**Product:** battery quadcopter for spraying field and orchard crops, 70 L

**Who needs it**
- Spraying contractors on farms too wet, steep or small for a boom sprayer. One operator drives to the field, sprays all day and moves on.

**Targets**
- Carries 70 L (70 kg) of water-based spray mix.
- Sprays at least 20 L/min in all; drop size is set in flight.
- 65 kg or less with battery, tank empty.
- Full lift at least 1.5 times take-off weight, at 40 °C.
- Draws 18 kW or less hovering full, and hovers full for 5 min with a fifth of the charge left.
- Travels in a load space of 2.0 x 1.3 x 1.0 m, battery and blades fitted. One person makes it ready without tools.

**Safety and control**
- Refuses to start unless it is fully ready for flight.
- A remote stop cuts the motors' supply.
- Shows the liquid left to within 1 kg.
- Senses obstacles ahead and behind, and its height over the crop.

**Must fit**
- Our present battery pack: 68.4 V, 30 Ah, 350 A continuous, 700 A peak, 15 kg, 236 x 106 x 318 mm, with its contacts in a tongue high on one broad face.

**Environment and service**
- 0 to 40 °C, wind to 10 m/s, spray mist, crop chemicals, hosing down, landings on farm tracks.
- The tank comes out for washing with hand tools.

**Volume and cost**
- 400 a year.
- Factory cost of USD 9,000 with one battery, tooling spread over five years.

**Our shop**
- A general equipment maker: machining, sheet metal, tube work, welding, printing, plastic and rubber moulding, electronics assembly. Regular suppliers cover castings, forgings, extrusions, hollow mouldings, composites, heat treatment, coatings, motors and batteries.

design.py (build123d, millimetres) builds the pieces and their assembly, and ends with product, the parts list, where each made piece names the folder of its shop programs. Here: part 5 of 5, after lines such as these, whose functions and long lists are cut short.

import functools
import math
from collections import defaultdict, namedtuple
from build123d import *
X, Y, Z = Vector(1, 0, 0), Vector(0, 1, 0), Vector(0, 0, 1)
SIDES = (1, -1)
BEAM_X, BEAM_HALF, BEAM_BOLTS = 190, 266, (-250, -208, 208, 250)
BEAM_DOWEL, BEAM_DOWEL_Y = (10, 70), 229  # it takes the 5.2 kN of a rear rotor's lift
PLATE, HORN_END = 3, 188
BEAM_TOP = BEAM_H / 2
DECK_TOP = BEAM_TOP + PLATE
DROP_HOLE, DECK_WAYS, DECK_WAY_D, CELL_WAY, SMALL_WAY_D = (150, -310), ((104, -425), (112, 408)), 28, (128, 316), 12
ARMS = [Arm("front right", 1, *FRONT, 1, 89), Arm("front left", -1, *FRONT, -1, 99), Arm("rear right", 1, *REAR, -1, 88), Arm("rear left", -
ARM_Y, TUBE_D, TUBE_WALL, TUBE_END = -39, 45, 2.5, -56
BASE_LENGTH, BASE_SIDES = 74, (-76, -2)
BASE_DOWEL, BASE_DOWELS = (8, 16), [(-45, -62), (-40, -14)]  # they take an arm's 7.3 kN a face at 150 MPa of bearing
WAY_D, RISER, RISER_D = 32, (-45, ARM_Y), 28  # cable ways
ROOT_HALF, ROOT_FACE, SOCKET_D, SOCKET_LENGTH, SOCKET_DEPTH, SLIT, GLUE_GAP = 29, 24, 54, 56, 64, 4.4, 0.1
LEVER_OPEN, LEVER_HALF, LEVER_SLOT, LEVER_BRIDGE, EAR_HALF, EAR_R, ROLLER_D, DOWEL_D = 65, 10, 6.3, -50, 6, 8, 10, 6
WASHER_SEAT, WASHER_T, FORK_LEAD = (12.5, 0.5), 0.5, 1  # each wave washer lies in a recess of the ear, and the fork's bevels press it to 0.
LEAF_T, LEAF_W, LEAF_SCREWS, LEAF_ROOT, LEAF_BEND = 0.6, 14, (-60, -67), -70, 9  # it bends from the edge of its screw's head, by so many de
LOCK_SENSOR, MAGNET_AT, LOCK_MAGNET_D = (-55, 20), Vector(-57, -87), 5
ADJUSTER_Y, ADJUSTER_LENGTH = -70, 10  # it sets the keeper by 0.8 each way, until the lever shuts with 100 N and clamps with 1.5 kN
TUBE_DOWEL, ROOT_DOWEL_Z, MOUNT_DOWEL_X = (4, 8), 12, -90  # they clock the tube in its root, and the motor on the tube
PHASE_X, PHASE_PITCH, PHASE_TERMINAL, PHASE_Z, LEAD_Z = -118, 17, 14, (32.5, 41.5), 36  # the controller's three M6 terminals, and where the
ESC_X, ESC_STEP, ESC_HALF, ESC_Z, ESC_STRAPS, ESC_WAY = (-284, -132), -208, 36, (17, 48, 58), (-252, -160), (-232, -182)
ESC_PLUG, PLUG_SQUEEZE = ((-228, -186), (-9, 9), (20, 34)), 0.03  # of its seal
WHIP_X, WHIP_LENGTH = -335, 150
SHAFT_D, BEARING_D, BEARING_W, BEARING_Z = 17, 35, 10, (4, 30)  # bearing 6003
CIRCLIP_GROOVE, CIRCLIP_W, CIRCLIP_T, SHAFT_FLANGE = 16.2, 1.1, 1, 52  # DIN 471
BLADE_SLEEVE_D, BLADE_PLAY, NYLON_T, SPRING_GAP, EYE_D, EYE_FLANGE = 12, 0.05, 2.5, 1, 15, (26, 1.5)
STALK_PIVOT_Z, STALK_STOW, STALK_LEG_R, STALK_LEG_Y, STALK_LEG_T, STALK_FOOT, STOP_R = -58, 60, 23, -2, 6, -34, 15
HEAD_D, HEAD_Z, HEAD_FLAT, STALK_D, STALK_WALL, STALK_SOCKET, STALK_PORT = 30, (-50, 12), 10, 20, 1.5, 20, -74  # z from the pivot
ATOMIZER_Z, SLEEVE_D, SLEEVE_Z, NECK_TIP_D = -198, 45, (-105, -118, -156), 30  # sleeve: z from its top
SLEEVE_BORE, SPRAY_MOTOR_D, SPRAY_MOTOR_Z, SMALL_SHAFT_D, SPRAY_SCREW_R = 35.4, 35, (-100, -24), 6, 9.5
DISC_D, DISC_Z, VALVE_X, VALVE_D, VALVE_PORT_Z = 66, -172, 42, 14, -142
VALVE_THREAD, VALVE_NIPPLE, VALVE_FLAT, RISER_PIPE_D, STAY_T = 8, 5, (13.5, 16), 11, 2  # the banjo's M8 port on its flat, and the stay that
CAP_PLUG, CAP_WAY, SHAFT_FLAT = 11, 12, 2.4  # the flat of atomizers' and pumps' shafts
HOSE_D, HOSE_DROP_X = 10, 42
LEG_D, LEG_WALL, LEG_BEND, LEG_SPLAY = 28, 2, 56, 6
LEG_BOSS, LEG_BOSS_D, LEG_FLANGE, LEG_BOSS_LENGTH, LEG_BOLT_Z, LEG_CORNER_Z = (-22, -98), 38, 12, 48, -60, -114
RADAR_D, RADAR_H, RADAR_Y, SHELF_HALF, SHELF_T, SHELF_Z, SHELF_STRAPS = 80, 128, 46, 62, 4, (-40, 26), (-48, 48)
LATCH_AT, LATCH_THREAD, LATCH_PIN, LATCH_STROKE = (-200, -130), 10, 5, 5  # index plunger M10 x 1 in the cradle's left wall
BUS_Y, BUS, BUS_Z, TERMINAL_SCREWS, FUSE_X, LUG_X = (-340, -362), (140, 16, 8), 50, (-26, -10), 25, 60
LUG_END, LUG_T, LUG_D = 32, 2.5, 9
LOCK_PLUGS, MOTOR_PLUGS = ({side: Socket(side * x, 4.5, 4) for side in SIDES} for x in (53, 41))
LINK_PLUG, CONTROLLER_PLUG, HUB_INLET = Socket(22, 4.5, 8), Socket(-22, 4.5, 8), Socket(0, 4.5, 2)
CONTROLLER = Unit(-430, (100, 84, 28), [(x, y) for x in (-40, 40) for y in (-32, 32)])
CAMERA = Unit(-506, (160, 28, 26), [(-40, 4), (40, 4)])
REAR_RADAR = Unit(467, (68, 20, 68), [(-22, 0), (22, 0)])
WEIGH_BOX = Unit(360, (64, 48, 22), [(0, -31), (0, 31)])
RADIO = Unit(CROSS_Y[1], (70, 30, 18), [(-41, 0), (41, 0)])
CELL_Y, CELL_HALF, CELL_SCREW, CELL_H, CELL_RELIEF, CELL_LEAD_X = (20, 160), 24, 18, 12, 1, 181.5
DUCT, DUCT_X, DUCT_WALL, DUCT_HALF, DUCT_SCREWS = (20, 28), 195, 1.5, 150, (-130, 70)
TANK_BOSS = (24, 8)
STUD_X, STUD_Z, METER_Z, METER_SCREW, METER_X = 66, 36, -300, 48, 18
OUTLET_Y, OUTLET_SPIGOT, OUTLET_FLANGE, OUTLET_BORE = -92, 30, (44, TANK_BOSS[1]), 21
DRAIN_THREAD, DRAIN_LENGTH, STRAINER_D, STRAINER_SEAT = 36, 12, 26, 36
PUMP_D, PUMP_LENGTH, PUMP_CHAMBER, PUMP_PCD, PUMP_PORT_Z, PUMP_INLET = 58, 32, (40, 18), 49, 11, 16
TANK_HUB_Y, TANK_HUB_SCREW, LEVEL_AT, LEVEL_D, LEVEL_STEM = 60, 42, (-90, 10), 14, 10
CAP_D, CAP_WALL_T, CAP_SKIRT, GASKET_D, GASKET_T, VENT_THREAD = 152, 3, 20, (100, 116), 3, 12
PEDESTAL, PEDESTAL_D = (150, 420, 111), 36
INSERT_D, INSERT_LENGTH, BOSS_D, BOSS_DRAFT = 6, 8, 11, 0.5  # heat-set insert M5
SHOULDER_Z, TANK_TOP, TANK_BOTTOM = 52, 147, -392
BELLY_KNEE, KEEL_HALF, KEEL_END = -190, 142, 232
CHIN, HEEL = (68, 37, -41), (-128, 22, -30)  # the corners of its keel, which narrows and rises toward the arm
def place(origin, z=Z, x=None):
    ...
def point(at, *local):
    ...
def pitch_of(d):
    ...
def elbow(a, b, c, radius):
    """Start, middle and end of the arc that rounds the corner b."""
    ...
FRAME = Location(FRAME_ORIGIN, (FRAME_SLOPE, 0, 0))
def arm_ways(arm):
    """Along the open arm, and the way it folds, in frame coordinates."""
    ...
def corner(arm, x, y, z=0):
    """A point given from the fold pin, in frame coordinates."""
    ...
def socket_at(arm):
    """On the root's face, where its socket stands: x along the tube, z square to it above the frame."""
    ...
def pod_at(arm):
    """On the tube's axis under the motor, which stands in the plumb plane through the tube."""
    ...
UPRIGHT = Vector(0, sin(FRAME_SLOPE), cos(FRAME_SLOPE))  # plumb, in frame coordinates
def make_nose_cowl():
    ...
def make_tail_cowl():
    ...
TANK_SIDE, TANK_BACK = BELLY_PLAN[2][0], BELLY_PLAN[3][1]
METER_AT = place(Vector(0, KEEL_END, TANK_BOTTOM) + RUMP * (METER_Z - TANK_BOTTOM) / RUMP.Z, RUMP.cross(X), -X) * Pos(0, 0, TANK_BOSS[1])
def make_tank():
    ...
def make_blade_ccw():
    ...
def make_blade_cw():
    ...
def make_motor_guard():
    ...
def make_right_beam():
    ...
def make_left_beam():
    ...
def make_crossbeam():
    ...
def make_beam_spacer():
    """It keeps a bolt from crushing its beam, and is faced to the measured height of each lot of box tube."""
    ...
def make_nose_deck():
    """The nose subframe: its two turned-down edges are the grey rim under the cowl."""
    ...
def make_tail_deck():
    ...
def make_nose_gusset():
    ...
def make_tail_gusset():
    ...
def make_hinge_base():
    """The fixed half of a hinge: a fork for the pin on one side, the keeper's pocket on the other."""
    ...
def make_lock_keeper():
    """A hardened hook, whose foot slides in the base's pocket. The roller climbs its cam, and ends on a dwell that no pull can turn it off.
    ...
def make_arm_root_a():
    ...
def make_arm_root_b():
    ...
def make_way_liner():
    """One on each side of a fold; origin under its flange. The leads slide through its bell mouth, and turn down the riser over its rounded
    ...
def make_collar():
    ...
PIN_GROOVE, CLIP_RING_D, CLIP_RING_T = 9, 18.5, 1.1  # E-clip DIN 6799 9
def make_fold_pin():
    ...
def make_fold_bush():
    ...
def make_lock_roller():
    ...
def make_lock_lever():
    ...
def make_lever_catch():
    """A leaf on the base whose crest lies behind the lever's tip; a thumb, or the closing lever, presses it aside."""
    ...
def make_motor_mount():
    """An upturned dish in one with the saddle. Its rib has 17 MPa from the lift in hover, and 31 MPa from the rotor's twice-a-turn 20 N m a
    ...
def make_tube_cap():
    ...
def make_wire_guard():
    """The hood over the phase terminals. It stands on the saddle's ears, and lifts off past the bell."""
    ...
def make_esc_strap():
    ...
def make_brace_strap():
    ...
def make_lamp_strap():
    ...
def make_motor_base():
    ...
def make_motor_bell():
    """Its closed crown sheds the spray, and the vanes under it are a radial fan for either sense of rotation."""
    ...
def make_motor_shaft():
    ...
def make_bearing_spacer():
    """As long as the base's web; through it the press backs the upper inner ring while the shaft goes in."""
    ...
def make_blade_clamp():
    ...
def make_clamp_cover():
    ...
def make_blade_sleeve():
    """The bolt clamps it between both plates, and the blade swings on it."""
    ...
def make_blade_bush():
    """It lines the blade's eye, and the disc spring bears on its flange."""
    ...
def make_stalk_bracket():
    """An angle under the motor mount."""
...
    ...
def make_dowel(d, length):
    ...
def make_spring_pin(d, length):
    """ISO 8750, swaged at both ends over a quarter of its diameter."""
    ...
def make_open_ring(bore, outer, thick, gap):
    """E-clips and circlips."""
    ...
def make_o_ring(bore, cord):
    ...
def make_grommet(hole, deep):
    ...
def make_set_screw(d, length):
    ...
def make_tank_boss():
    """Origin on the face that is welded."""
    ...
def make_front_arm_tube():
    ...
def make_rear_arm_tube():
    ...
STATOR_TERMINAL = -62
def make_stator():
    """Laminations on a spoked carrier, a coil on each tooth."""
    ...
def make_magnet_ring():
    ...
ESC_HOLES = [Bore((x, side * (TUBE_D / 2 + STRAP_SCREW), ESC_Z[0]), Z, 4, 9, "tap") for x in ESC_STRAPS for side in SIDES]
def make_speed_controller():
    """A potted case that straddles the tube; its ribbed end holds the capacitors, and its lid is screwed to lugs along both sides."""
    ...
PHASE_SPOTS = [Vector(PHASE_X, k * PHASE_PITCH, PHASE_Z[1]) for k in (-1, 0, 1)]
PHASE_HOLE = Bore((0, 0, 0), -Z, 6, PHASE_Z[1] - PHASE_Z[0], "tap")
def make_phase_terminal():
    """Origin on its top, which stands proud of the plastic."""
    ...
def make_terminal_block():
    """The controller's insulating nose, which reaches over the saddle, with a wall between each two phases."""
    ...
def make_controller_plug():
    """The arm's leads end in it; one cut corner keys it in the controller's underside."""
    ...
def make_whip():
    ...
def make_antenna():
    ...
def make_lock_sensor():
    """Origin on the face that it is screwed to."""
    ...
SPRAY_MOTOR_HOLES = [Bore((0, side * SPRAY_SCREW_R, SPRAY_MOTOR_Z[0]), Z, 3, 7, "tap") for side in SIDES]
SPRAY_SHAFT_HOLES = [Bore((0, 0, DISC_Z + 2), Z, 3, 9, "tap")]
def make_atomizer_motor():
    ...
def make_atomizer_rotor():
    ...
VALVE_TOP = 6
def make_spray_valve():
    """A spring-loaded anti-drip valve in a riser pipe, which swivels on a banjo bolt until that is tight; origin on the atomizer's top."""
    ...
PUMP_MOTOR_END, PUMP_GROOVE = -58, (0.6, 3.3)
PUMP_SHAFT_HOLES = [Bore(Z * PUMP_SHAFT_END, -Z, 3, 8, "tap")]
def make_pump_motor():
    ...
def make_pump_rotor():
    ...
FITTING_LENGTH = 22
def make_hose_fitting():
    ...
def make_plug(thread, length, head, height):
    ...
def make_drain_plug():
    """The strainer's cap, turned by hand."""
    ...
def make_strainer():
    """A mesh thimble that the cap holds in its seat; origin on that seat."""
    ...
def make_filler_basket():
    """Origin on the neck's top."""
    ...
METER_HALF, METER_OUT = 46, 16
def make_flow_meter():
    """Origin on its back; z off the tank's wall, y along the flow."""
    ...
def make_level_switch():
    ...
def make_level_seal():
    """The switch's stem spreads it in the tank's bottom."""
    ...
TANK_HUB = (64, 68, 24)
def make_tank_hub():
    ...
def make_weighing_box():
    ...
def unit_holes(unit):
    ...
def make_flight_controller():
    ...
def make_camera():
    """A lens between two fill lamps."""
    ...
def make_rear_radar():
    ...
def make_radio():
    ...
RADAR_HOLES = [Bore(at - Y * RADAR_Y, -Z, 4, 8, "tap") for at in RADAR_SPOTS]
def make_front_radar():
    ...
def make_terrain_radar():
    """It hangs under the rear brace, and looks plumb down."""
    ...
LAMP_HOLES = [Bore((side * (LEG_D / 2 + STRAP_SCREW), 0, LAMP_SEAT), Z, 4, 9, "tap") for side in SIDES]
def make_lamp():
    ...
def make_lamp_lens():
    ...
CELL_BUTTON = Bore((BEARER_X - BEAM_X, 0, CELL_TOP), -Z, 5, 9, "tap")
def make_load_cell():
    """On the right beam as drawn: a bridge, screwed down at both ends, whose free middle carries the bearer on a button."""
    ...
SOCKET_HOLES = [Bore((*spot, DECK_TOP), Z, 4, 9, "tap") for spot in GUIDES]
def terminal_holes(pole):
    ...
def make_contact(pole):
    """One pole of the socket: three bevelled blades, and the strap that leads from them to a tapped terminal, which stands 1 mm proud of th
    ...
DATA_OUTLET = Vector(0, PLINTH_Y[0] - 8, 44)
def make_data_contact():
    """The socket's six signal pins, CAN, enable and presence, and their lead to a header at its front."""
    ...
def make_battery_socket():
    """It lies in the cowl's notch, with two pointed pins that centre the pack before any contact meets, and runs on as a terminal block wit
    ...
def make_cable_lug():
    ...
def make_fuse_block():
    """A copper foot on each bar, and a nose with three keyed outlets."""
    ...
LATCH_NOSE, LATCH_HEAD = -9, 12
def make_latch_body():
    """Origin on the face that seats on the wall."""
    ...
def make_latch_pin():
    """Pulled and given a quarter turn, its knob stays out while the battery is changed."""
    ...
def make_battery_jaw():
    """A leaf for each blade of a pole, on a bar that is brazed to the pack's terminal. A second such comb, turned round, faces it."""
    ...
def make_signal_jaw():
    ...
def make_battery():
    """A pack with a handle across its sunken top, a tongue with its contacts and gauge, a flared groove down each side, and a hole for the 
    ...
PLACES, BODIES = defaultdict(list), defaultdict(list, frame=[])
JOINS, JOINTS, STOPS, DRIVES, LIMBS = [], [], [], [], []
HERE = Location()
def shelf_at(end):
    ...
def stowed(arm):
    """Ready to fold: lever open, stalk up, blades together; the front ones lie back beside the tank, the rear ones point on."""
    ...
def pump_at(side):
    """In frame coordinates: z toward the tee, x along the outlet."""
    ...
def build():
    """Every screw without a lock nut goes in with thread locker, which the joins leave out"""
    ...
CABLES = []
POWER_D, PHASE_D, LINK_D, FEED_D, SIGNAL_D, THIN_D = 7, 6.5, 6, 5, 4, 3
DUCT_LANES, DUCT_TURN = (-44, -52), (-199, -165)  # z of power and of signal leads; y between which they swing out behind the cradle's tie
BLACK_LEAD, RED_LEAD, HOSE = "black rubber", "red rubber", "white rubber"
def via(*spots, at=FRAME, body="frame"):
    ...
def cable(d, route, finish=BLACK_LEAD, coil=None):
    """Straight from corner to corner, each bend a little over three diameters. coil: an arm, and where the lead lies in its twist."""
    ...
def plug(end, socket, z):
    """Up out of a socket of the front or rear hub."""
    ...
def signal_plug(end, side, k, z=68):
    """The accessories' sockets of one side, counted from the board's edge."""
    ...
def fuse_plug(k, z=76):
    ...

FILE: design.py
def duct(side, lane):
    """From nose to tail, inboard of the cradle's tie and through a duct, in one of the two lanes under the power leads."""
    x, low = DUCT_X + 4 * lane, -64 + 3 * lane
    spots = [(DROP_HOLE[0] + 4 * lane, -290, low), (DROP_HOLE[0] + 4 * lane, DUCT_TURN[0] - 2 * lane, -57), (x, DUCT_TURN[1] - 2 * lane, DUCT_LANES[1]),
             (x, DUCT_HALF + 20, DUCT_LANES[1]), (x - 10, DUCT_HALF + 60, -60), (160, 305, low)]
    return via(*((side * x, y, z) for x, y, z in spots))


def deck_way(end, side, lane, top, bottom):
    """Down through the deck beside a hub, in one of five lanes."""
    x, y = DECK_WAYS[end > 0]
    dx, dy = ((0, 0), (7, 0), (0, 7), (-7, 0), (0, -7))[lane]
    return via(*((side * (x + dx), y + dy, z) for z in (top, bottom)))


def base_at(arm):
    """On the mouth of a hinge base's cable way."""
    return FRAME * place(corner(arm, 0, ARM_Y), Z, arm_ways(arm)[0])


def into_arm(arm, x, y, z_from, z):
    """Along the riser's grommet, and through both liners into the root. The grommet holds the sleeved bundle, so that it slides back into the arm as that is opened."""
    return via((x, y, z_from), (x, y, z), at=base_at(arm)) + via((SOCKET_LENGTH / 4, y, z), at=socket_at(arm), body=f"{arm.name} arm")


def on_pod(arm, *spots):
    return via(*spots, at=pod_at(arm), body=f"{arm.name} arm")


def on_stalk(arm, *spots):
    return via(*spots, at=pod_at(arm) * Pos(0, 0, STALK_PIVOT_Z), body=f"{arm.name} stalk")


def wire_arm(arm):
    s, end, riser, pins = arm.side, arm.end, RISER[0], ESC_PLUG[2][0]
    lug_z = BUS_TOP + LUG_T - end * LUG_D / 2
    for pole, (y, finish) in enumerate(zip(BUS_Y, (RED_LEAD, BLACK_LEAD))):
        lane = (1 - 2 * pole) * s
        lug = via(*((s * x, y, lug_z) for x in (LUG_X + LUG_END, 108)))
        if end < 0:
            route = lug + into_arm(arm, riser - 4, 4 * lane, lug_z - 4, -5)
        else:
            drop, x, z = (s * (DROP_HOLE[0] - 4 + 8 * pole), DROP_HOLE[1] + 4 - 8 * pole), s * (DUCT_X - 4 + 8 * pole), DUCT_LANES[0]
            inboard, mouth = (turn + 2 - 4 * pole for turn in DUCT_TURN)
            route = lug + via((*drop, lug_z), (*drop, z - 8), (drop[0], inboard, z - 2), (x, mouth, z), (x, DUCT_HALF + 40, z)) + into_arm(arm, riser, 8 * lane, -74 + 2 * lane * s, 1)
        cable(POWER_D, route + on_pod(arm, (ESC_WAY[1] - 16, 4 * lane, -4), (ESC_WAY[1] - 16, 4 * lane, pins)), finish, (arm, 90 - 90 * lane))
    for spot, finish in zip(PHASE_SPOTS, ("blue rubber", BLACK_LEAD, RED_LEAD)):
        crimp, outlet = spot + X * LUG_END + Z * (LUG_T - LUG_D / 2), Vector(STATOR_TERMINAL, spot.Y, LEAD_Z)
        cable(PHASE_D, on_pod(arm, crimp, crimp + X * 4, outlet - X * 4, outlet), finish)
    beside = via((s * 135, -385 if end < 0 else 398, 60))
    cable(SIGNAL_D, plug(end, MOTOR_PLUGS[s], 70) + beside + into_arm(arm, riser + 3, 2 * (end > 0), 55, 7) + on_pod(arm, (ESC_WAY[0] + 12, 0, 7), (ESC_WAY[0] + 12, 0, pins)), coil=(arm, 65))
    sensor = [corner(arm, LOCK_SENSOR[0] - x, BASE_SIDES[0] - 3, LOCK_SENSOR[1]) for x in (26, 12)]
    cable(THIN_D, plug(end, LOCK_PLUGS[s], 66) + deck_way(end, s, 1, 58, LOCK_SENSOR[1]) + via(*sensor))
    if end > 0:
        wire_atomizer(arm)


def wire_atomizer(arm):
    """The atomizer's lead lies in a loop inside the guard, which stowing the stalk draws smaller."""
    s, riser, low, top = arm.side, RISER[0], CHIN[2] + 4, ATOMIZER_Z + VALVE_TOP
    outlet = point(pump_at(s), PUMP_D / 2 + FITTING_LENGTH, 0, PUMP_PORT_Z)
    below, inlet, metered, above = (point(METER_AT, -s * METER_X, y, METER_OUT) for y in (-127, -METER_HALF, METER_HALF, 84))
    cable(HOSE_D, via(outlet, (outlet.X, 150, outlet.Z), below, inlet), HOSE)
    cable(HOSE_D, via(metered, above) + into_arm(arm, riser - 7, 0, -200, -2.5)
          + on_pod(arm, (WHIP_X, 8, -8), (TUBE_END, 9, -4), (HOSE_DROP_X - 2, 13, -2), (HOSE_DROP_X + 2, 13, low - 50)) + on_stalk(arm, (VALVE_X, 0, top + 40), (VALVE_X, 0, top)), HOSE, (arm, 270))
    outlet_x, port_z = ESC_WAY[1] - 8, STALK_PORT
    loop = [(62, 1, -16), (62, -4, 14), (30, -4, 14), (33, 1, low - 20)]
    cable(SIGNAL_D, on_pod(arm, (outlet_x, 0, ESC_PLUG[2][0]), (outlet_x, 0, 5), (TUBE_END, 1, 0), *loop)
          + on_stalk(arm, (32, 0, port_z), (-3, 0, port_z), (-3, 0, port_z - 40), (0, 0, ATOMIZER_Z + 20), (0, 0, ATOMIZER_Z + SPRAY_MOTOR_Z[1])))
    cable(THIN_D, via((s * RADIO.size[0] / 2, RADIO.y, 45), (s * 150, RADIO.y, 46)) + into_arm(arm, riser + 3, -5.5, 46, 7) + on_pod(arm, (WHIP_X, -1, 4), (WHIP_X, -1, 6 - TUBE_D / 2)), coil=(arm, 120))


def from_radar(end, *spots):
    """Up through a shelf, and away along its brace."""
    return via((0, RADAR_Y, SHELF_Z[0] - SHELF_T), (0, RADAR_Y, -14), *spots, at=shelf_at(end))

def wire_body():
    cable(SIGNAL_D, fuse_plug(0) + plug(-1, HUB_INLET, 72)[::-1])
    cable(FEED_D, fuse_plug(1) + deck_way(-1, -1, 3, 70, -64) + duct(-1, 1) + deck_way(1, -1, 0, 76, -64)[::-1] + plug(1, HUB_INLET, 80)[::-1])
    cable(LINK_D, plug(-1, LINK_PLUG, 72) + deck_way(-1, 1, 0, 69, -64) + duct(1, 1) + deck_way(1, 1, 0, 76, -64)[::-1] + plug(1, LINK_PLUG, 80)[::-1])
    cable(FEED_D, plug(-1, CONTROLLER_PLUG, 70) + via((20, -434, 64)) + deck_way(-1, 1, 3, 64, 14) + via((CONTROLLER.size[0] / 2, DECK_WAYS[0][1], 14)))
    cable(THIN_D, via(DATA_OUTLET, DATA_OUTLET + Z * 24) + signal_plug(-1, 1, 3)[::-1])
    back, radio_top = CAMERA.y + CAMERA.size[1] / 2, DECK_TOP + RADIO.size[2]
    cable(SIGNAL_D, signal_plug(-1, 1, 0, 72) + deck_way(-1, 1, 4, 66, 16) + via((62, back + 16, 16), (62, back, 16)))
    cable(SIGNAL_D, via((70, back, 10), (70, back + 16, 10), (90, -400, -62)) + duct(1, -1) + deck_way(1, 1, 4, 72, -70)[::-1] + via((64, 400, 72), (9, RADIO.y, 72), (9, RADIO.y, radio_top)))
    cable(SIGNAL_D, signal_plug(-1, 1, 1, 76) + deck_way(-1, -1, 0, 69, -50) + from_radar(-1, (-150, 28, -6), (-160, 62, 90))[::-1])
    for side in SIDES:
        (at, out), (_, bend, knee, foot) = lamp_lead_exit(side), skid_line(side)[:4]
        lamp = lamp_at(side)
        leg = via(at + out * 34, at, *elbow(bend, knee, foot, LEG_BEND), point(lamp, 0, 0, -2), point(lamp, 0, 0, LEG_D / 2), at=HERE)
        cable(THIN_D, signal_plug(-1, -1, side > 0, 66 + 13 * (side > 0)) + deck_way(-1, side, 2, 66 + 6 * (side > 0), -60) + leg)
        stud = Vector(side * PEDESTAL[0], *PEDESTAL[1:]) - UPRIGHT * 14
        cable(THIN_D, signal_plug(1, side, 0, 84) + via(stud - UPRIGHT * 20, stud))
        for k, y in enumerate(CELL_Y):
            x, z, box_y, drop = side * CELL_LEAD_X, 15 + 4 * k, WEIGH_BOX.y + 6 * k, (side * (CELL_WAY[0] - 2 + 4 * k), CELL_WAY[1])
            cable(THIN_D, via((side * (BEAM_X - 3), y, BEAM_TOP + CELL_RELIEF), (side * (BEAM_X - 3), y, z), (x, y + 22, z), (x, BEAM_HALF + 6, z), (*drop, z), (*drop, -48),
                              (side * 58, box_y, -48), (side * WEIGH_BOX.size[0] / 2, box_y, -48)))
    cable(SIGNAL_D, signal_plug(1, 1, 1, 70) + deck_way(1, 1, 3, 66, -50) + from_radar(1, (130, 32, -6), (150, 10, 90))[::-1])
    cable(SIGNAL_D, signal_plug(1, 1, 2, 74) + deck_way(1, 1, 2, 70, 14) + via((70, REAR_RADAR.y, 14), (0, REAR_RADAR.y, 14), (0, REAR_RADAR.y, DECK_TOP)))
    cable(SIGNAL_D, signal_plug(1, -1, 3, 72) + via((-9, RADIO.y, 72), (-9, RADIO.y, radio_top)))
    cable(SIGNAL_D, signal_plug(1, -1, 2, 74) + deck_way(1, -1, 2, 70, -50) + via((-58, WEIGH_BOX.y + 15, -50), (-WEIGH_BOX.size[0] / 2, WEIGH_BOX.y + 15, -50)))
    hub_z, hub_back, hub_side = TANK_BOTTOM - TANK_BOSS[1] - TANK_HUB[2] / 2, TANK_HUB_Y + TANK_HUB[1] / 2, TANK_HUB[0] / 2

    def down_the_back(x, port):
        return via((x, TANK_BACK + 8, BELLY_KNEE - 4), (x, KEEL_END + 4, hub_z), (port, 150, hub_z), (port, hub_back, hub_z))

    cable(FEED_D, fuse_plug(2, 80) + deck_way(-1, -1, 4, 66, -70) + duct(-1, -1) + via((-80, TANK_BACK + 8, -140)) + down_the_back(-78, -24))
    cable(SIGNAL_D, signal_plug(1, -1, 1, 70) + deck_way(1, -1, 3, 66, -80) + via((-72, TANK_BACK + 10, -140)) + down_the_back(-70, -16))
    cable(THIN_D, via(*(point(METER_AT, -x, 0, 24) for x in (2 * METER_X - 0.5, 70))) + down_the_back(70, 20)[1:])
    for side in SIDES:
        motor = point(pump_at(side), PUMP_CHAMBER[0] / 2, 0, PUMP_MOTOR_END + 10)
        cable(FEED_D, via(motor, motor + Y * 25, (motor.X, TANK_HUB_Y - 10, hub_z), (side * hub_side, TANK_HUB_Y - 10, hub_z)))
    cable(THIN_D, via((*LEVEL_AT, TANK_BOTTOM - 12), (*LEVEL_AT, TANK_BOTTOM - 24), (-60, TANK_HUB_Y + 10, hub_z - 4), (-hub_side, TANK_HUB_Y + 10, hub_z - 4)))


# ---------------------------------------------------------------- materials, finishes and ratings

AL6061, AL7075, AL5052, AL6063 = "aluminium 6061-T6", "aluminium 7075-T6", "aluminium 5052-H32", "aluminium 6063-T6"
BLACK_METAL, GREY_METAL, BLACK, GREY, YELLOW = "black anodised", "#85878a anodised", "black plastic", "#6c6e70 plastic", "#f9ae00 plastic"
MADE = {
    (AL6061, BLACK_METAL): ["Right beam", "Left beam", "Crossbeam", "Tail deck", "Nose gusset", "Tail gusset", "Hinge base", "Arm root A", "Arm root B", "Collar", "Motor base",
                            "Leg bracket A", "Leg bracket B", "Right skid", "Left skid", "Brace", "Stalk", "Stalk head", "Atomizer cap", "Atomizer sleeve"],
    (AL6061, "aluminium"): ["Beam spacer"],
    (AL7075, BLACK_METAL): ["Lock lever", "Motor mount", "Stalk bracket", "Tank bearer"],
    (AL6063, BLACK_METAL): ["Tube cap"],
    ("PVC", BLACK): ["Cable duct"],
    (AL5052, BLACK_METAL): ["Battery cradle", "Cradle tie", "Radar shelf", "Valve stay", "ESC strap", "Brace strap", "Lamp strap"],
    (AL5052, GREY_METAL): ["Nose deck"],
    (AL6061, GREY_METAL): ["Motor bell"],
    (AL7075, GREY_METAL): ["Blade clamp", "Clamp cover"],
    ("stainless steel 303", "stainless steel"): ["Blade sleeve", "Bearing spacer"],
    ("stainless steel 420", "stainless steel"): ["Lock roller", "Lock keeper"],
    ("alloy steel 42CrMo4", "nickel"): ["Fold pin", "Motor shaft"],  # quenched and tempered as sold, 30 HRC
    ("stainless spring steel 301", "stainless steel"): ["Lever catch"],
    ("phosphor bronze", "bronze"): ["Fold bush", "Blade bush"],
    ("copper", "tin"): ["Bus bar"],
    ("ASA", YELLOW): ["Nose cowl", "Tail cowl"],
    ("ASA", BLACK): ["Hub case"],
    ("silicone", "black rubber"): ["Bus boot"],
    ("HDPE", "white plastic"): ["Tank", "Tank outlet", "Tank lug"],
    ("PP", "#2c2d2f plastic"): ["Filler cap"],
    ("PA6-GF30", "#3e4042 plastic"): ["Blade CCW", "Blade CW"],
    ("PA6-GF30", BLACK): ["Tee clamp A", "Tee clamp B", "Arm clip"],
    ("PA6", "#2c2d2f plastic"): ["Motor guard", "Wire guard", "Way liner"],
    ("acetal (POM)", BLACK): ["Spray disc", "Battery rail", "Outlet tee", "Pump housing", "Impeller"],
    ("rubber EPDM", "black rubber"): ["Foot pad", "Clip liner", "Cap gasket"],
    ("FR4", "green"): ["Hub board"],
}
MATERIALS = {name.lower().replace(" ", "_"): material for (material, _), names in MADE.items() for name in names}


def thread(male, d, start, end, pitch=None):
    return {"male": male, "d": d, "pitch": pitch or pitch_of(d), "from": tuple(Vector(start)), "to": tuple(Vector(end))}


def tapped(bores):
    return [thread(False, b.d, b.at, Vector(b.at) + b.along * b.depth) for b in bores if b.kind == "tap"]


MADE_WORDS = {
    "Lever catch": {"flexible": True},
    "Filler cap": {"threads": tapped([VENT_HOLE])},
    "Outlet tee": {"threads": tapped([DRAIN_TAP, *MANIFOLD_HOLES])},
    "Pump housing": {"threads": tapped(PUMP_HOLES)},
    "Atomizer sleeve": {"threads": tapped(VALVE_PORT)},
}


def unit(name, grams, finish=BLACK, material="PC", **words):
    return {"bought": name, "grams": grams, "finish": finish, "material": material, **words}


ROTOR_MOTOR = "frameless outrunner motor 130 x 22, 36 slots, 42 poles, 45 rpm/V, 68.4 V 10 kW"
MOTOR_CONTROLLER = "potted motor controller with CAN, three M6 phase terminals and a fused 10 A outlet, 68.4 V 120 A, 200 A peak"
SPRAY_MOTOR = "sealed brushless motor 35 x 76 with driver, 68.4 V 400 W"
PUMP_MOTOR = "sealed brushless pump motor 40 x 58 with shaft seal, 68.4 V 200 W"
PACK = "lithium battery pack 18S 30 Ah, 68.4 V 350 A, 700 A peak, with protection board, CAN and enable pins, fuse, thermistor and power switch"
SOCKET = "battery socket with silvered blades, guide pins, signal pins and bolted terminals, 100 V 350 A, 700 A peak"
PLUNGER = "stainless index plunger M10 x 1 with rest position, tapered pin 5, stroke 6"
WORK_LAMP = "sealed LED work lamp, switched over CAN, 12 V 5 W"
BOUGHT = {
    "Front arm tube": unit("carbon fibre tube 45 x 40, cut and slotted", 360, material="carbon fibre"),
    "Rear arm tube": unit("carbon fibre tube 45 x 40, cut, slotted and drilled", 405, material="carbon fibre"),
    "Stator": unit(ROTOR_MOTOR, 1150, "copper", "electrical steel M270-35A"),
    "Magnet ring": unit(ROTOR_MOTOR, 345, "steel", "mild steel S235"),
    "Speed controller": unit(MOTOR_CONTROLLER, 560, GREY_METAL, AL6061, threads=tapped(ESC_HOLES)),
    "Terminal block": unit(MOTOR_CONTROLLER, 10, material="PBT-GF30"),
    "Phase terminal": unit(MOTOR_CONTROLLER, 13, "tin", "copper", threads=tapped([PHASE_HOLE])),
    "Controller plug": unit("sealed keyed plug with latch, 2 x 200 A, 2 x 10 A and signal pins", 30, material="PBT-GF30"),
    "Battery": unit(PACK, 15000, GREY),
    "Battery jaw": unit(PACK, 9, "silver", "copper CuCr1Zr, spring hard", flexible=True),
    "Signal jaw": unit(PACK, 6, "silver", "copper CuCr1Zr, spring hard", flexible=True),
    "Battery socket": unit(SOCKET, 190, material="PBT-GF30", threads=tapped(SOCKET_HOLES)),
    "Plus contact": unit(SOCKET, 110, "silver", "copper", threads=tapped(terminal_holes(0))),
    "Minus contact": unit(SOCKET, 130, "silver", "copper", threads=tapped(terminal_holes(1))),
    "Data contact": unit(SOCKET, 10, "brass", "brass C260"),
    "Cable lug": unit("crimp lug M6 for 10 mm2, insulated", 11, "tin", "copper"),
    "Fuse block": unit("sealed bolt-on fuse block with three keyed outlets, 3 A, 3 A and 10 A, breaks 10 kA at 100 V DC", 55, material="PBT-GF30"),
    "Hub potting": unit("polyurethane potting resin", 70, "black rubber", "TPU"),
    "Flight controller": unit("sealed flight controller with two supply inputs and two CAN buses, 12 V 3 W", 260, BLACK_METAL, AL6061, threads=tapped(unit_holes(CONTROLLER))),
    "Camera": unit("pilot's camera with fill lamps and Ethernet, 12 V 3 W", 110, threads=tapped(unit_holes(CAMERA))),
    "Front radar": unit("rotating obstacle radar, 12 V 6 W", 380, "#2c2d2f plastic", threads=tapped(RADAR_HOLES)),
    "Rear radar": unit("obstacle radar, 12 V 3 W", 95, threads=tapped(unit_holes(REAR_RADAR))),
    "Terrain radar": unit("terrain radar, 12 V 3 W", 85, threads=tapped(RADAR_HOLES)),
    "Radio": unit("data link radio with CAN and Ethernet, 12 V 4 W", 50, BLACK_METAL, AL6061),
    "Whip antenna": unit("whip antenna 2.4 GHz", 14),
    "Satellite antenna": unit("helical RTK antenna with receiver and CAN, 12 V 1 W", 45, "#2c2d2f plastic", threads=[thread(True, 10, Z * 0, -Z * 14)]),
    "Lamp": unit(WORK_LAMP, 85, threads=tapped(LAMP_HOLES)),
    "Lamp lens": unit(WORK_LAMP, 5, "#8a8d90 plastic"),
    "Lock sensor": unit("sealed omnipolar Hall switch, four wires, isolated normally open output, 12 V 10 mA", 4),
    "Load cell": unit("load cell 100 kg with overload stop, 5 V", 50, "aluminium", AL7075, threads=tapped([CELL_BUTTON])),
    "Weighing box": unit("load cell amplifier with CAN, 4 channels, 12 V 1 W", 70),
    "Tank hub": unit("twin pump driver with CAN, 68.4 V 2 x 3 A", 130),
    "Flow meter": unit("twin electromagnetic flow meter with push-in ports, 0.5 to 20 L/min, 12 V 1 W", 150, material="PP"),
    "Level switch": unit("float switch, 12 V 0.1 A", 11, material="PP"),
    "Level seal": unit("top-hat tank seal 14 x 10", 1, "black rubber", "rubber EPDM"),
    "Deck grommet": unit("open cable grommet for a 28 mm hole", 1, "black rubber", "rubber EPDM"),
    "Riser grommet": unit("sleeve grommet for a 28 mm hole, 17 long", 3.5, "black rubber", "rubber EPDM"),
    "Bracket grommet": unit("sleeve grommet for a 28 mm hole, 29 long", 5.5, "black rubber", "rubber EPDM"),
    "Leg grommet": unit("open cable grommet for an 8 mm hole", 0.2, "black rubber", "rubber EPDM"),
    "Cap grommet": unit("open cable grommet for a 12 mm hole", 0.3, "black rubber", "rubber EPDM"),
    "Pump motor": unit(PUMP_MOTOR, 210, BLACK_METAL, "stainless steel 316"),
    "Pump rotor": unit(PUMP_MOTOR, 70, "stainless steel", "stainless steel 316", threads=tapped(PUMP_SHAFT_HOLES)),
    "Atomizer motor": unit(SPRAY_MOTOR, 160, BLACK_METAL, "stainless steel 316", threads=tapped(SPRAY_MOTOR_HOLES)),
    "Atomizer rotor": unit(SPRAY_MOTOR, 85, "stainless steel", "stainless steel 316", threads=tapped(SPRAY_SHAFT_HOLES)),
    "Spray valve": unit("diaphragm anti-drip check valve, opens at 0.2 bar, in a riser with push-in inlet and an M8 banjo bolt with face seals", 45, material="PP-GF30",
                        threads=[thread(True, VALVE_THREAD, VALVE_SEAT, VALVE_SEAT - X * VALVE_NIPPLE)]),
    "Hose fitting": unit("push-in fitting M12 x 1.5 for 10 mm tube, thread coated with sealant", 5, material="acetal (POM)", threads=[thread(True, FITTING_THREAD, Z * 0, -Z * 8)]),
    "Drain plug": unit("winged strainer cap M36 x 1.5 with seal", 22, material="PP", threads=[thread(True, DRAIN_THREAD, Z * 0, -Z * DRAIN_LENGTH)]),
    "Vent": unit("tank breather valve M12 x 1.5 with seal, 30 L/min at 10 mbar", 3, material="PP", threads=[thread(True, VENT_THREAD, Z * 0, -Z * 7)]),
    "Strainer": unit("thimble strainer 26 x 62, 50 mesh", 8, "stainless steel", "stainless steel 316"),
    "Filler basket": unit("filler basket 88 x 80, 18 mesh", 25, material="PP"),
    "Tank boss": unit("spin-weld boss with a blind M5 insert", 3, "white plastic", "HDPE", threads=[thread(False, 5, Z * TANK_BOSS[1], Z * 0.5)]),
    "Latch body": unit(PLUNGER, 10, "stainless steel", "stainless steel 303", threads=[thread(True, LATCH_THREAD, Z * 0, Z * LATCH_NOSE, 1)]),
    "Latch pin": unit(PLUNGER, 9, BLACK, "stainless steel 303"),
    "Dowel 6x20": unit("hardened stainless dowel ISO 8734 6 m6 x 20", 4.4, "stainless steel", "stainless steel 420"),
    "Spring pin 8x16": unit("coiled spring pin ISO 8750 8 x 16, stainless, for a hole 8 H12, 23 kN in double shear", 3.6, "stainless steel", "stainless spring steel 301"),
    "Spring pin 10x70": unit("coiled spring pin ISO 8750 10 x 70, stainless, for a hole 10 H12, 37 kN in double shear", 25, "stainless steel", "stainless spring steel 301"),
    "Disc spring": unit("disc spring DIN 2093 C 25 x 12.2 x 0.7", 2, "stainless steel", "stainless spring steel 301", flexible=True),
    "Conical washer": unit("conical spring washer DIN 6796 M6, 14 kN a mm", 1.4, "stainless steel", "stainless spring steel 301"),
    "Circlip": unit("circlip DIN 471 17", 1, "stainless steel", "stainless spring steel 301", flexible=True),
}
STANDARD = {
    "Insert": "INSERT M5x8", "Bearing outer ring": "BEARING 6003", "Bearing inner ring": "BEARING 6003", "E-clip": "DIN6799 9", "Friction washer": "NYLON M12",
    "Lock magnet": "MAGNET 5x20", "Wave washer": "DIN137 M6", "Latch nut": "ISO4035 M10x1", "O-ring 37x2": "ORING 37x2", "O-ring 25x2": "ORING 25x2", "Antenna nut": "ISO4035 M10",
}
FASTENERS = {"Button screw": "ISO7380", "Cap screw": "ISO4762", "Set screw": "ISO4026", "Tapping screw": "TAPPING", "Lock nut": "ISO7040", "Dowel": "ISO2338"}


def pieces():
    listed = {name: {"folder": name.lower().replace(" ", "_"), "material": material, "finish": finish, **MADE_WORDS.get(name, {})} for (material, finish), names in MADE.items() for name in names}
    listed |= BOUGHT | {name: {"bought": standard} for name, standard in STANDARD.items()}
    for name in PLACES:
        kind, _, size = name.rpartition(" ")
        if kind in FASTENERS and name not in listed:
            listed[name] = {"bought": f"{FASTENERS[kind]} {size}{' A2' * ('screw' in kind)}", "material": "stainless steel 304", "finish": "blackened steel"}
    return listed


def flows():
    """From the tank through each pump to its hose."""
    inlet = tuple(point(FRAME, 0, OUTLET_Y, TANK_BOTTOM))
    return [{"of": "water", "bar": 3.2, "in": inlet, "out": tuple(point(FRAME * pump_at(side), PUMP_D / 2 + FITTING_LENGTH - 3, 0, PUMP_PORT_Z)), "bore": 6} for side in SIDES]


def show():
    running = {f"{arm.name} rotor": 1440 * arm.spin for arm in ARMS}
    spraying = {drive["joint"]: 2880 for drive in DRIVES if drive["joint"] not in running}
    ready = {joint: value + running.get(joint, 0) for arm in ARMS for joint, value in stowed(arm).items()}
    return [{"light": True, "seconds": 0.2}, {"move": running | spraying, "seconds": 3, "steady": True},
            {"move": {limb["name"]: LEAF_BEND for limb in LIMBS}, "seconds": 0.2}, {"move": ready, "seconds": 1.2}, {"move": {limb["name"]: 0 for limb in LIMBS}, "seconds": 0.2},
            *({"move": {f"{arm.name} fold": arm.fold for arm in ARMS if arm.end == end}, "seconds": 1.2} for end in (1, -1))]


if __name__ == "__main__":
    order = build()
    for arm in ARMS:
        wire_arm(arm)
    wire_body()

    assembly = Compound(children=[
        *[at * make_nose_gusset() for at in PLACES["Nose gusset"]],  # Nose gusset
        *[at * make_right_beam() for at in PLACES["Right beam"]],  # Right beam
        *[at * make_left_beam() for at in PLACES["Left beam"]],  # Left beam
        *[at * make_tail_gusset() for at in PLACES["Tail gusset"]],  # Tail gusset
        *[at * make_crossbeam() for at in PLACES["Crossbeam"]],  # Crossbeam
        *[at * make_beam_spacer() for at in PLACES["Beam spacer"]],  # Beam spacer
        *[at * make_hinge_base() for at in PLACES["Hinge base"]],  # Hinge base
        *[at * make_way_liner() for at in PLACES["Way liner"]],  # Way liner
        *[at * make_nose_deck() for at in PLACES["Nose deck"]],  # Nose deck
        *[at * make_tail_deck() for at in PLACES["Tail deck"]],  # Tail deck
        *[at * make_battery_cradle() for at in PLACES["Battery cradle"]],  # Battery cradle
        *[at * make_cradle_tie() for at in PLACES["Cradle tie"]],  # Cradle tie
        *[at * make_battery_rail() for at in PLACES["Battery rail"]],  # Battery rail
        *[at * make_latch_body() for at in PLACES["Latch body"]],  # Latch body
        *[at * make_latch_pin() for at in PLACES["Latch pin"]],  # Latch pin
        *[at * make_flight_controller() for at in PLACES["Flight controller"]],  # Flight controller
        *[at * make_camera() for at in PLACES["Camera"]],  # Camera
        *[at * make_terrain_radar() for at in PLACES["Terrain radar"]],  # Terrain radar
        *[at * make_radio() for at in PLACES["Radio"]],  # Radio
        *[at * make_rear_radar() for at in PLACES["Rear radar"]],  # Rear radar
        *[at * make_battery_socket() for at in PLACES["Battery socket"]],  # Battery socket
        *[at * make_data_contact() for at in PLACES["Data contact"]],  # Data contact
        *[at * make_weighing_box() for at in PLACES["Weighing box"]],  # Weighing box
        *[at * make_bus_bar() for at in PLACES["Bus bar"]],  # Bus bar
        *[at * make_cable_lug() for at in PLACES["Cable lug"]],  # Cable lug
        *[at * make_fuse_block() for at in PLACES["Fuse block"]],  # Fuse block
        *[at * make_bus_boot() for at in PLACES["Bus boot"]],  # Bus boot
        *[at * make_hub_case() for at in PLACES["Hub case"]],  # Hub case
        *[at * make_hub_board() for at in PLACES["Hub board"]],  # Hub board
        *[at * make_hub_potting() for at in PLACES["Hub potting"]],  # Hub potting
        *[at * make_load_cell() for at in PLACES["Load cell"]],  # Load cell
        *[at * make_tank_bearer() for at in PLACES["Tank bearer"]],  # Tank bearer
        *[at * make_cable_duct() for at in PLACES["Cable duct"]],  # Cable duct
        *[at * make_arm_clip() for at in PLACES["Arm clip"]],  # Arm clip
        *[at * make_clip_liner() for at in PLACES["Clip liner"]],  # Clip liner
        *[at * make_leg_bracket_a() for at in PLACES["Leg bracket A"]],  # Leg bracket A
        *[at * make_leg_bracket_b() for at in PLACES["Leg bracket B"]],  # Leg bracket B
        *[at * make_right_skid() for at in PLACES["Right skid"]],  # Right skid
        *[at * make_foot_pad() for at in PLACES["Foot pad"]],  # Foot pad
        *[at * make_lamp() for at in PLACES["Lamp"]],  # Lamp
        *[at * make_lamp_lens() for at in PLACES["Lamp lens"]],  # Lamp lens
        *[at * make_lamp_strap() for at in PLACES["Lamp strap"]],  # Lamp strap
        *[at * make_left_skid() for at in PLACES["Left skid"]],  # Left skid
        *[at * make_tee_clamp_b() for at in PLACES["Tee clamp B"]],  # Tee clamp B
        *[at * make_tee_clamp_a() for at in PLACES["Tee clamp A"]],  # Tee clamp A
        *[at * make_brace() for at in PLACES["Brace"]],  # Brace
        *[at * make_radar_shelf() for at in PLACES["Radar shelf"]],  # Radar shelf
        *[at * make_front_radar() for at in PLACES["Front radar"]],  # Front radar
        *[at * make_brace_strap() for at in PLACES["Brace strap"]],  # Brace strap
        *[at * make_arm_root_a() for at in PLACES["Arm root A"]],  # Arm root A
        *[at * make_fold_bush() for at in PLACES["Fold bush"]],  # Fold bush
        *[at * make_collar() for at in PLACES["Collar"]],  # Collar
        *[at * make_front_arm_tube() for at in PLACES["Front arm tube"]],  # Front arm tube
        *[at * make_motor_mount() for at in PLACES["Motor mount"]],  # Motor mount
        *[at * make_tube_cap() for at in PLACES["Tube cap"]],  # Tube cap
        *[at * make_speed_controller() for at in PLACES["Speed controller"]],  # Speed controller
        *[at * make_terminal_block() for at in PLACES["Terminal block"]],  # Terminal block
        *[at * make_phase_terminal() for at in PLACES["Phase terminal"]],  # Phase terminal
        *[at * make_controller_plug() for at in PLACES["Controller plug"]],  # Controller plug
        *[at * make_esc_strap() for at in PLACES["ESC strap"]],  # ESC strap
        *[at * make_wire_guard() for at in PLACES["Wire guard"]],  # Wire guard
        *[at * make_motor_base() for at in PLACES["Motor base"]],  # Motor base
        *[at * make_bearing_spacer() for at in PLACES["Bearing spacer"]],  # Bearing spacer
        *[at * make_stator() for at in PLACES["Stator"]],  # Stator
        *[at * make_motor_shaft() for at in PLACES["Motor shaft"]],  # Motor shaft
        *[at * make_motor_bell() for at in PLACES["Motor bell"]],  # Motor bell
        *[at * make_magnet_ring() for at in PLACES["Magnet ring"]],  # Magnet ring
        *[at * make_blade_clamp() for at in PLACES["Blade clamp"]],  # Blade clamp
        *[at * make_blade_sleeve() for at in PLACES["Blade sleeve"]],  # Blade sleeve
        *[at * make_blade_ccw() for at in PLACES["Blade CCW"]],  # Blade CCW
        *[at * make_blade_bush() for at in PLACES["Blade bush"]],  # Blade bush
        *[at * make_disc_spring() for at in PLACES["Disc spring"]],  # Disc spring
        *[at * make_clamp_cover() for at in PLACES["Clamp cover"]],  # Clamp cover
        *[at * make_motor_guard() for at in PLACES["Motor guard"]],  # Motor guard
        *[at * make_lock_keeper() for at in PLACES["Lock keeper"]],  # Lock keeper
        *[at * make_fold_pin() for at in PLACES["Fold pin"]],  # Fold pin
        *[at * make_lock_lever() for at in PLACES["Lock lever"]],  # Lock lever
        *[at * make_lock_roller() for at in PLACES["Lock roller"]],  # Lock roller
        *[at * make_lever_catch() for at in PLACES["Lever catch"]],  # Lever catch
        *[at * make_lock_sensor() for at in PLACES["Lock sensor"]],  # Lock sensor
        *[at * make_arm_root_b() for at in PLACES["Arm root B"]],  # Arm root B
        *[at * make_blade_cw() for at in PLACES["Blade CW"]],  # Blade CW
        *[at * make_rear_arm_tube() for at in PLACES["Rear arm tube"]],  # Rear arm tube
        *[at * make_whip() for at in PLACES["Whip antenna"]],  # Whip antenna
        *[at * make_stalk_bracket() for at in PLACES["Stalk bracket"]],  # Stalk bracket
        *[at * make_stalk_head() for at in PLACES["Stalk head"]],  # Stalk head
        *[at * make_stalk() for at in PLACES["Stalk"]],  # Stalk
        *[at * make_atomizer_cap() for at in PLACES["Atomizer cap"]],  # Atomizer cap
        *[at * make_atomizer_sleeve() for at in PLACES["Atomizer sleeve"]],  # Atomizer sleeve
        *[at * make_atomizer_motor() for at in PLACES["Atomizer motor"]],  # Atomizer motor
        *[at * make_atomizer_rotor() for at in PLACES["Atomizer rotor"]],  # Atomizer rotor
        *[at * make_spray_disc() for at in PLACES["Spray disc"]],  # Spray disc
        *[at * make_spray_valve() for at in PLACES["Spray valve"]],  # Spray valve
        *[at * make_valve_stay() for at in PLACES["Valve stay"]],  # Valve stay
        *[at * make_conical_washer() for at in PLACES["Conical washer"]],  # Conical washer
        *[at * make_tank() for at in PLACES["Tank"]],  # Tank
        *[at * make_tank_boss() for at in PLACES["Tank boss"]],  # Tank boss
        *[at * make_tank_lug() for at in PLACES["Tank lug"]],  # Tank lug
        *[at * make_tank_outlet() for at in PLACES["Tank outlet"]],  # Tank outlet
        *[at * make_strainer() for at in PLACES["Strainer"]],  # Strainer
        *[at * make_filler_basket() for at in PLACES["Filler basket"]],  # Filler basket
        *[at * make_outlet_tee() for at in PLACES["Outlet tee"]],  # Outlet tee
        *[at * make_pump_housing() for at in PLACES["Pump housing"]],  # Pump housing
        *[at * make_hose_fitting() for at in PLACES["Hose fitting"]],  # Hose fitting
        *[at * make_pump_motor() for at in PLACES["Pump motor"]],  # Pump motor
        *[at * make_pump_rotor() for at in PLACES["Pump rotor"]],  # Pump rotor
        *[at * make_impeller() for at in PLACES["Impeller"]],  # Impeller
        *[at * make_level_seal() for at in PLACES["Level seal"]],  # Level seal
        *[at * make_level_switch() for at in PLACES["Level switch"]],  # Level switch
        *[at * make_tank_hub() for at in PLACES["Tank hub"]],  # Tank hub
        *[at * make_flow_meter() for at in PLACES["Flow meter"]],  # Flow meter
        *[at * make_filler_cap() for at in PLACES["Filler cap"]],  # Filler cap
        *[at * make_cap_gasket() for at in PLACES["Cap gasket"]],  # Cap gasket
        *[at * make_nose_cowl() for at in PLACES["Nose cowl"]],  # Nose cowl
        *[at * make_tail_cowl() for at in PLACES["Tail cowl"]],  # Tail cowl
        *[at * make_antenna() for at in PLACES["Satellite antenna"]],  # Satellite antenna
        *[at * make_battery() for at in PLACES["Battery"]],  # Battery
        *[at * make_battery_jaw() for at in PLACES["Battery jaw"]],  # Battery jaw
        *[at * make_signal_jaw() for at in PLACES["Signal jaw"]],  # Signal jaw
        *[at * make_nut(10, 16, 5, 5) for at in PLACES["Antenna nut"]],  # Antenna nut
        *[at * make_ring(SHAFT_D, 22.8, 0, BEARING_W) for at in PLACES["Bearing inner ring"]],  # Bearing inner ring
        *[at * make_ring(23.2, BEARING_D, 0, BEARING_W) for at in PLACES["Bearing outer ring"]],  # Bearing outer ring
        *[at * make_screw("ISO7380", 3, 6) for at in PLACES["Button screw M3x6"]],  # Button screw M3x6
        *[at * make_screw("ISO7380", 3, 8) for at in PLACES["Button screw M3x8"]],  # Button screw M3x8
        *[at * make_screw("ISO7380", 3, 10) for at in PLACES["Button screw M3x10"]],  # Button screw M3x10
        *[at * make_screw("ISO7380", 3, 12) for at in PLACES["Button screw M3x12"]],  # Button screw M3x12
        *[at * make_screw("ISO7380", 4, 6) for at in PLACES["Button screw M4x6"]],  # Button screw M4x6
        *[at * make_screw("ISO7380", 4, 10) for at in PLACES["Button screw M4x10"]],  # Button screw M4x10
        *[at * make_screw("ISO7380", 4, 16) for at in PLACES["Button screw M4x16"]],  # Button screw M4x16
        *[at * make_screw("ISO7380", 5, 10) for at in PLACES["Button screw M5x10"]],  # Button screw M5x10
        *[at * make_screw("ISO7380", 5, 18) for at in PLACES["Button screw M5x18"]],  # Button screw M5x18

        *[at * make_screw("ISO7380", 5, 20) for at in PLACES["Button screw M5x20"]],  # Button screw M5x20
        *[at * make_screw("ISO7380", 6, 12) for at in PLACES["Button screw M6x12"]],  # Button screw M6x12
        *[at * make_screw("ISO7380", 6, 14) for at in PLACES["Button screw M6x14"]],  # Button screw M6x14
        *[at * make_screw("ISO7380", 6, 16) for at in PLACES["Button screw M6x16"]],  # Button screw M6x16
        *[at * make_screw("ISO7380", 6, 20) for at in PLACES["Button screw M6x20"]],  # Button screw M6x20
        *[at * make_screw("ISO7380", 6, 50) for at in PLACES["Button screw M6x50"]],  # Button screw M6x50
        *[at * make_screw("ISO7380", 8, 30) for at in PLACES["Button screw M8x30"]],  # Button screw M8x30
        *[at * make_grommet(CAP_WAY, 4) for at in PLACES["Cap grommet"]],  # Cap grommet
        *[at * make_screw("ISO4762", 3, 25) for at in PLACES["Cap screw M3x25"]],  # Cap screw M3x25
        *[at * make_screw("ISO4762", 4, 8) for at in PLACES["Cap screw M4x8"]],  # Cap screw M4x8
        *[at * make_screw("ISO4762", 4, 45) for at in PLACES["Cap screw M4x45"]],  # Cap screw M4x45
        *[at * make_screw("ISO4762", 5, 12) for at in PLACES["Cap screw M5x12"]],  # Cap screw M5x12
        *[at * make_screw("ISO4762", 5, 20) for at in PLACES["Cap screw M5x20"]],  # Cap screw M5x20
        *[at * make_screw("ISO4762", 5, 45) for at in PLACES["Cap screw M5x45"]],  # Cap screw M5x45
        *[at * make_screw("ISO4762", 5, 60) for at in PLACES["Cap screw M5x60"]],  # Cap screw M5x60
        *[at * make_screw("ISO4762", 6, 14) for at in PLACES["Cap screw M6x14"]],  # Cap screw M6x14
        *[at * make_screw("ISO4762", 6, 25) for at in PLACES["Cap screw M6x25"]],  # Cap screw M6x25
        *[at * make_screw("ISO4762", 6, 30) for at in PLACES["Cap screw M6x30"]],  # Cap screw M6x30
        *[at * make_screw("ISO4762", 6, 75) for at in PLACES["Cap screw M6x75"]],  # Cap screw M6x75
        *[at * make_screw("ISO4762", 6, 80) for at in PLACES["Cap screw M6x80"]],  # Cap screw M6x80
        *[at * make_open_ring(CIRCLIP_GROOVE, 21.5, CIRCLIP_T, 3) for at in PLACES["Circlip"]],  # Circlip
        *[at * make_grommet(DECK_WAY_D, PLATE) for at in PLACES["Deck grommet"]],  # Deck grommet
        *[at * make_grommet(RISER_D, DECK_TOP - WAY_D / 2) for at in PLACES["Riser grommet"]],  # Riser grommet
        *[at * make_grommet(RISER_D, DECK_TOP + LEG_FLANGE - WAY_D / 2) for at in PLACES["Bracket grommet"]],  # Bracket grommet
        *[at * make_dowel(DOWEL_D + 0.01, 2 * LEVER_HALF) for at in PLACES["Dowel 6x20"]],  # Dowel 6x20
        *[at * make_dowel(*TUBE_DOWEL) for at in PLACES["Dowel 4x8"]],  # Dowel 4x8
        *[at * make_spring_pin(*BASE_DOWEL) for at in PLACES["Spring pin 8x16"]],  # Spring pin 8x16
        *[at * make_spring_pin(*BEAM_DOWEL) for at in PLACES["Spring pin 10x70"]],  # Spring pin 10x70
        *[at * make_drain_plug() for at in PLACES["Drain plug"]],  # Drain plug
        *[at * make_open_ring(PIN_GROOVE, CLIP_RING_D, CLIP_RING_T, 7.6) for at in PLACES["E-clip"]],  # E-clip
        *[at * make_ring(13, 24, 0, NYLON_T) for at in PLACES["Friction washer"]],  # Friction washer
        *[at * make_ring(5, INSERT_D, -INSERT_LENGTH, 0) for at in PLACES["Insert"]],  # Insert
        *[at * make_nut(LATCH_THREAD, 16, 5, 5) for at in PLACES["Latch nut"]],  # Latch nut
        *[at * make_grommet(8, 3) for at in PLACES["Leg grommet"]],  # Leg grommet
        *[at * make_dowel(LOCK_MAGNET_D, 2 * LEVER_HALF) for at in PLACES["Lock magnet"]],  # Lock magnet
        *[at * make_nut(5, *LOCK_NUTS[5]) for at in PLACES["Lock nut M5"]],  # Lock nut M5
        *[at * make_nut(6, *LOCK_NUTS[6]) for at in PLACES["Lock nut M6"]],  # Lock nut M6
        *[at * make_contact(1) for at in PLACES["Minus contact"]],  # Minus contact
        *[at * make_o_ring(25, 2) for at in PLACES["O-ring 25x2"]],  # O-ring 25x2
        *[at * make_o_ring(37, 2) for at in PLACES["O-ring 37x2"]],  # O-ring 37x2
        *[at * make_contact(0) for at in PLACES["Plus contact"]],  # Plus contact
        *[at * make_set_screw(6, ADJUSTER_LENGTH) for at in PLACES["Set screw M6x10"]],  # Set screw M6x10
        *[at * make_screw("TAPPING", 4.2, 13) for at in PLACES["Tapping screw 4.2x13"]],  # Tapping screw 4.2x13
        *[at * make_screw("TAPPING", 4.2, 16) for at in PLACES["Tapping screw 4.2x16"]],  # Tapping screw 4.2x16
        *[at * make_plug(VENT_THREAD, 7, 17, 6) for at in PLACES["Vent"]],  # Vent
        *[at * make_ring(6.4, 12, 0, WASHER_T) for at in PLACES["Wave washer"]],  # Wave washer
    ])

    product = {
        "name": "Agricultural spraying quadcopter, 70 L",
        "yearly": 400,
        "pieces": pieces(),
        "bodies": dict(BODIES),
        "joins": JOINS,
        "joints": JOINTS,
        "stops": STOPS,
        "limbs": LIMBS,
        "drives": DRIVES,
        "tools": [{"on": "Tank-1", "at": tuple(point(FRAME, 0, 50, -120)), "payload_kg": 70}],
        "balances": True,
        # 68.4 V, 260 A in hover and 640 A at full thrust: battery, through its own switch and fuse, to the socket and the two bus bars.
        #   Bus bars to each speed controller's plug: 2 x 10 mm2 with lugs of their own, 65 A in hover and 160 A peak; controller's terminals to stator: three phases of 10 mm2 on bolted lugs, 95 A in hover and 190 A peak.
        #   Each rear controller's fused outlet to the atomizer motor under it: 6.7 A at most, in two 0.75 mm2 cores, with CAN.
        #   Fuse block on the bus bars, three separate feeds: front hub 0.5 A and rear hub 0.3 A, fused at 3 A each; tank hub 5.8 A, fused at 10 A.
        #   The tank hub drives both pumps, and reads flow meter and level switch.
        # 12 V, 1 A from each of a hub's three converters, which limit their own current: flight, left and right.
        #   The flight rails feed nothing but the flight controller: one input from the front hub, the other from the rear hub through the link.
        #   Front hub, left: both lamps and a lock sensor, 0.85 A; right: camera, front radar and a lock sensor, 0.75 A, and the battery's data line.
        #   Rear hub, left: radio with its two whips, a satellite antenna, weighing box with four load cells, a lock sensor, 0.5 A, and the tank hub's data line;
        #   right: a satellite antenna, rear and terrain radars, a lock sensor, 0.6 A.
        #   Both hubs are one design, so each has spare sockets, shut with blind plugs.
        # Lock loop: the four sensors' outputs lie in series, each closed only while it has its supply and its lever's magnet. The flight controller feeds the loop from 12 V through 4k7, and each hub has 4k7 to ground at its end.
        #   It arms only at 4 V. An open lever, a dead rail, a broken lead or a pulled plug gives 6 V or 12 V, and a short to ground 0 V.
        # The link joins both hubs' lock loop and two CAN buses: one for the four speed controllers alone, one for all else.
        # The hoses are polyurethane tube 10 x 8. The small leads' sealed plugs, and the braided sleeve round the leads at each fold, are left undrawn
        # Stop: the battery's switch, or the remote's cut-off over CAN and the socket's signal pins, opens the pack's output; an open arm lock blocks arming. No brakes or encoders; each motor's bell is its own fan.
        "cables": CABLES,
        "order": order,
        "show": show(),
        "carries": [{"on": ["Tank-1"], "newtons": 690}],
        "spec": {"volts": 68.4, "watts": 18000, "flows": flows(), "grams": 59000},
    }
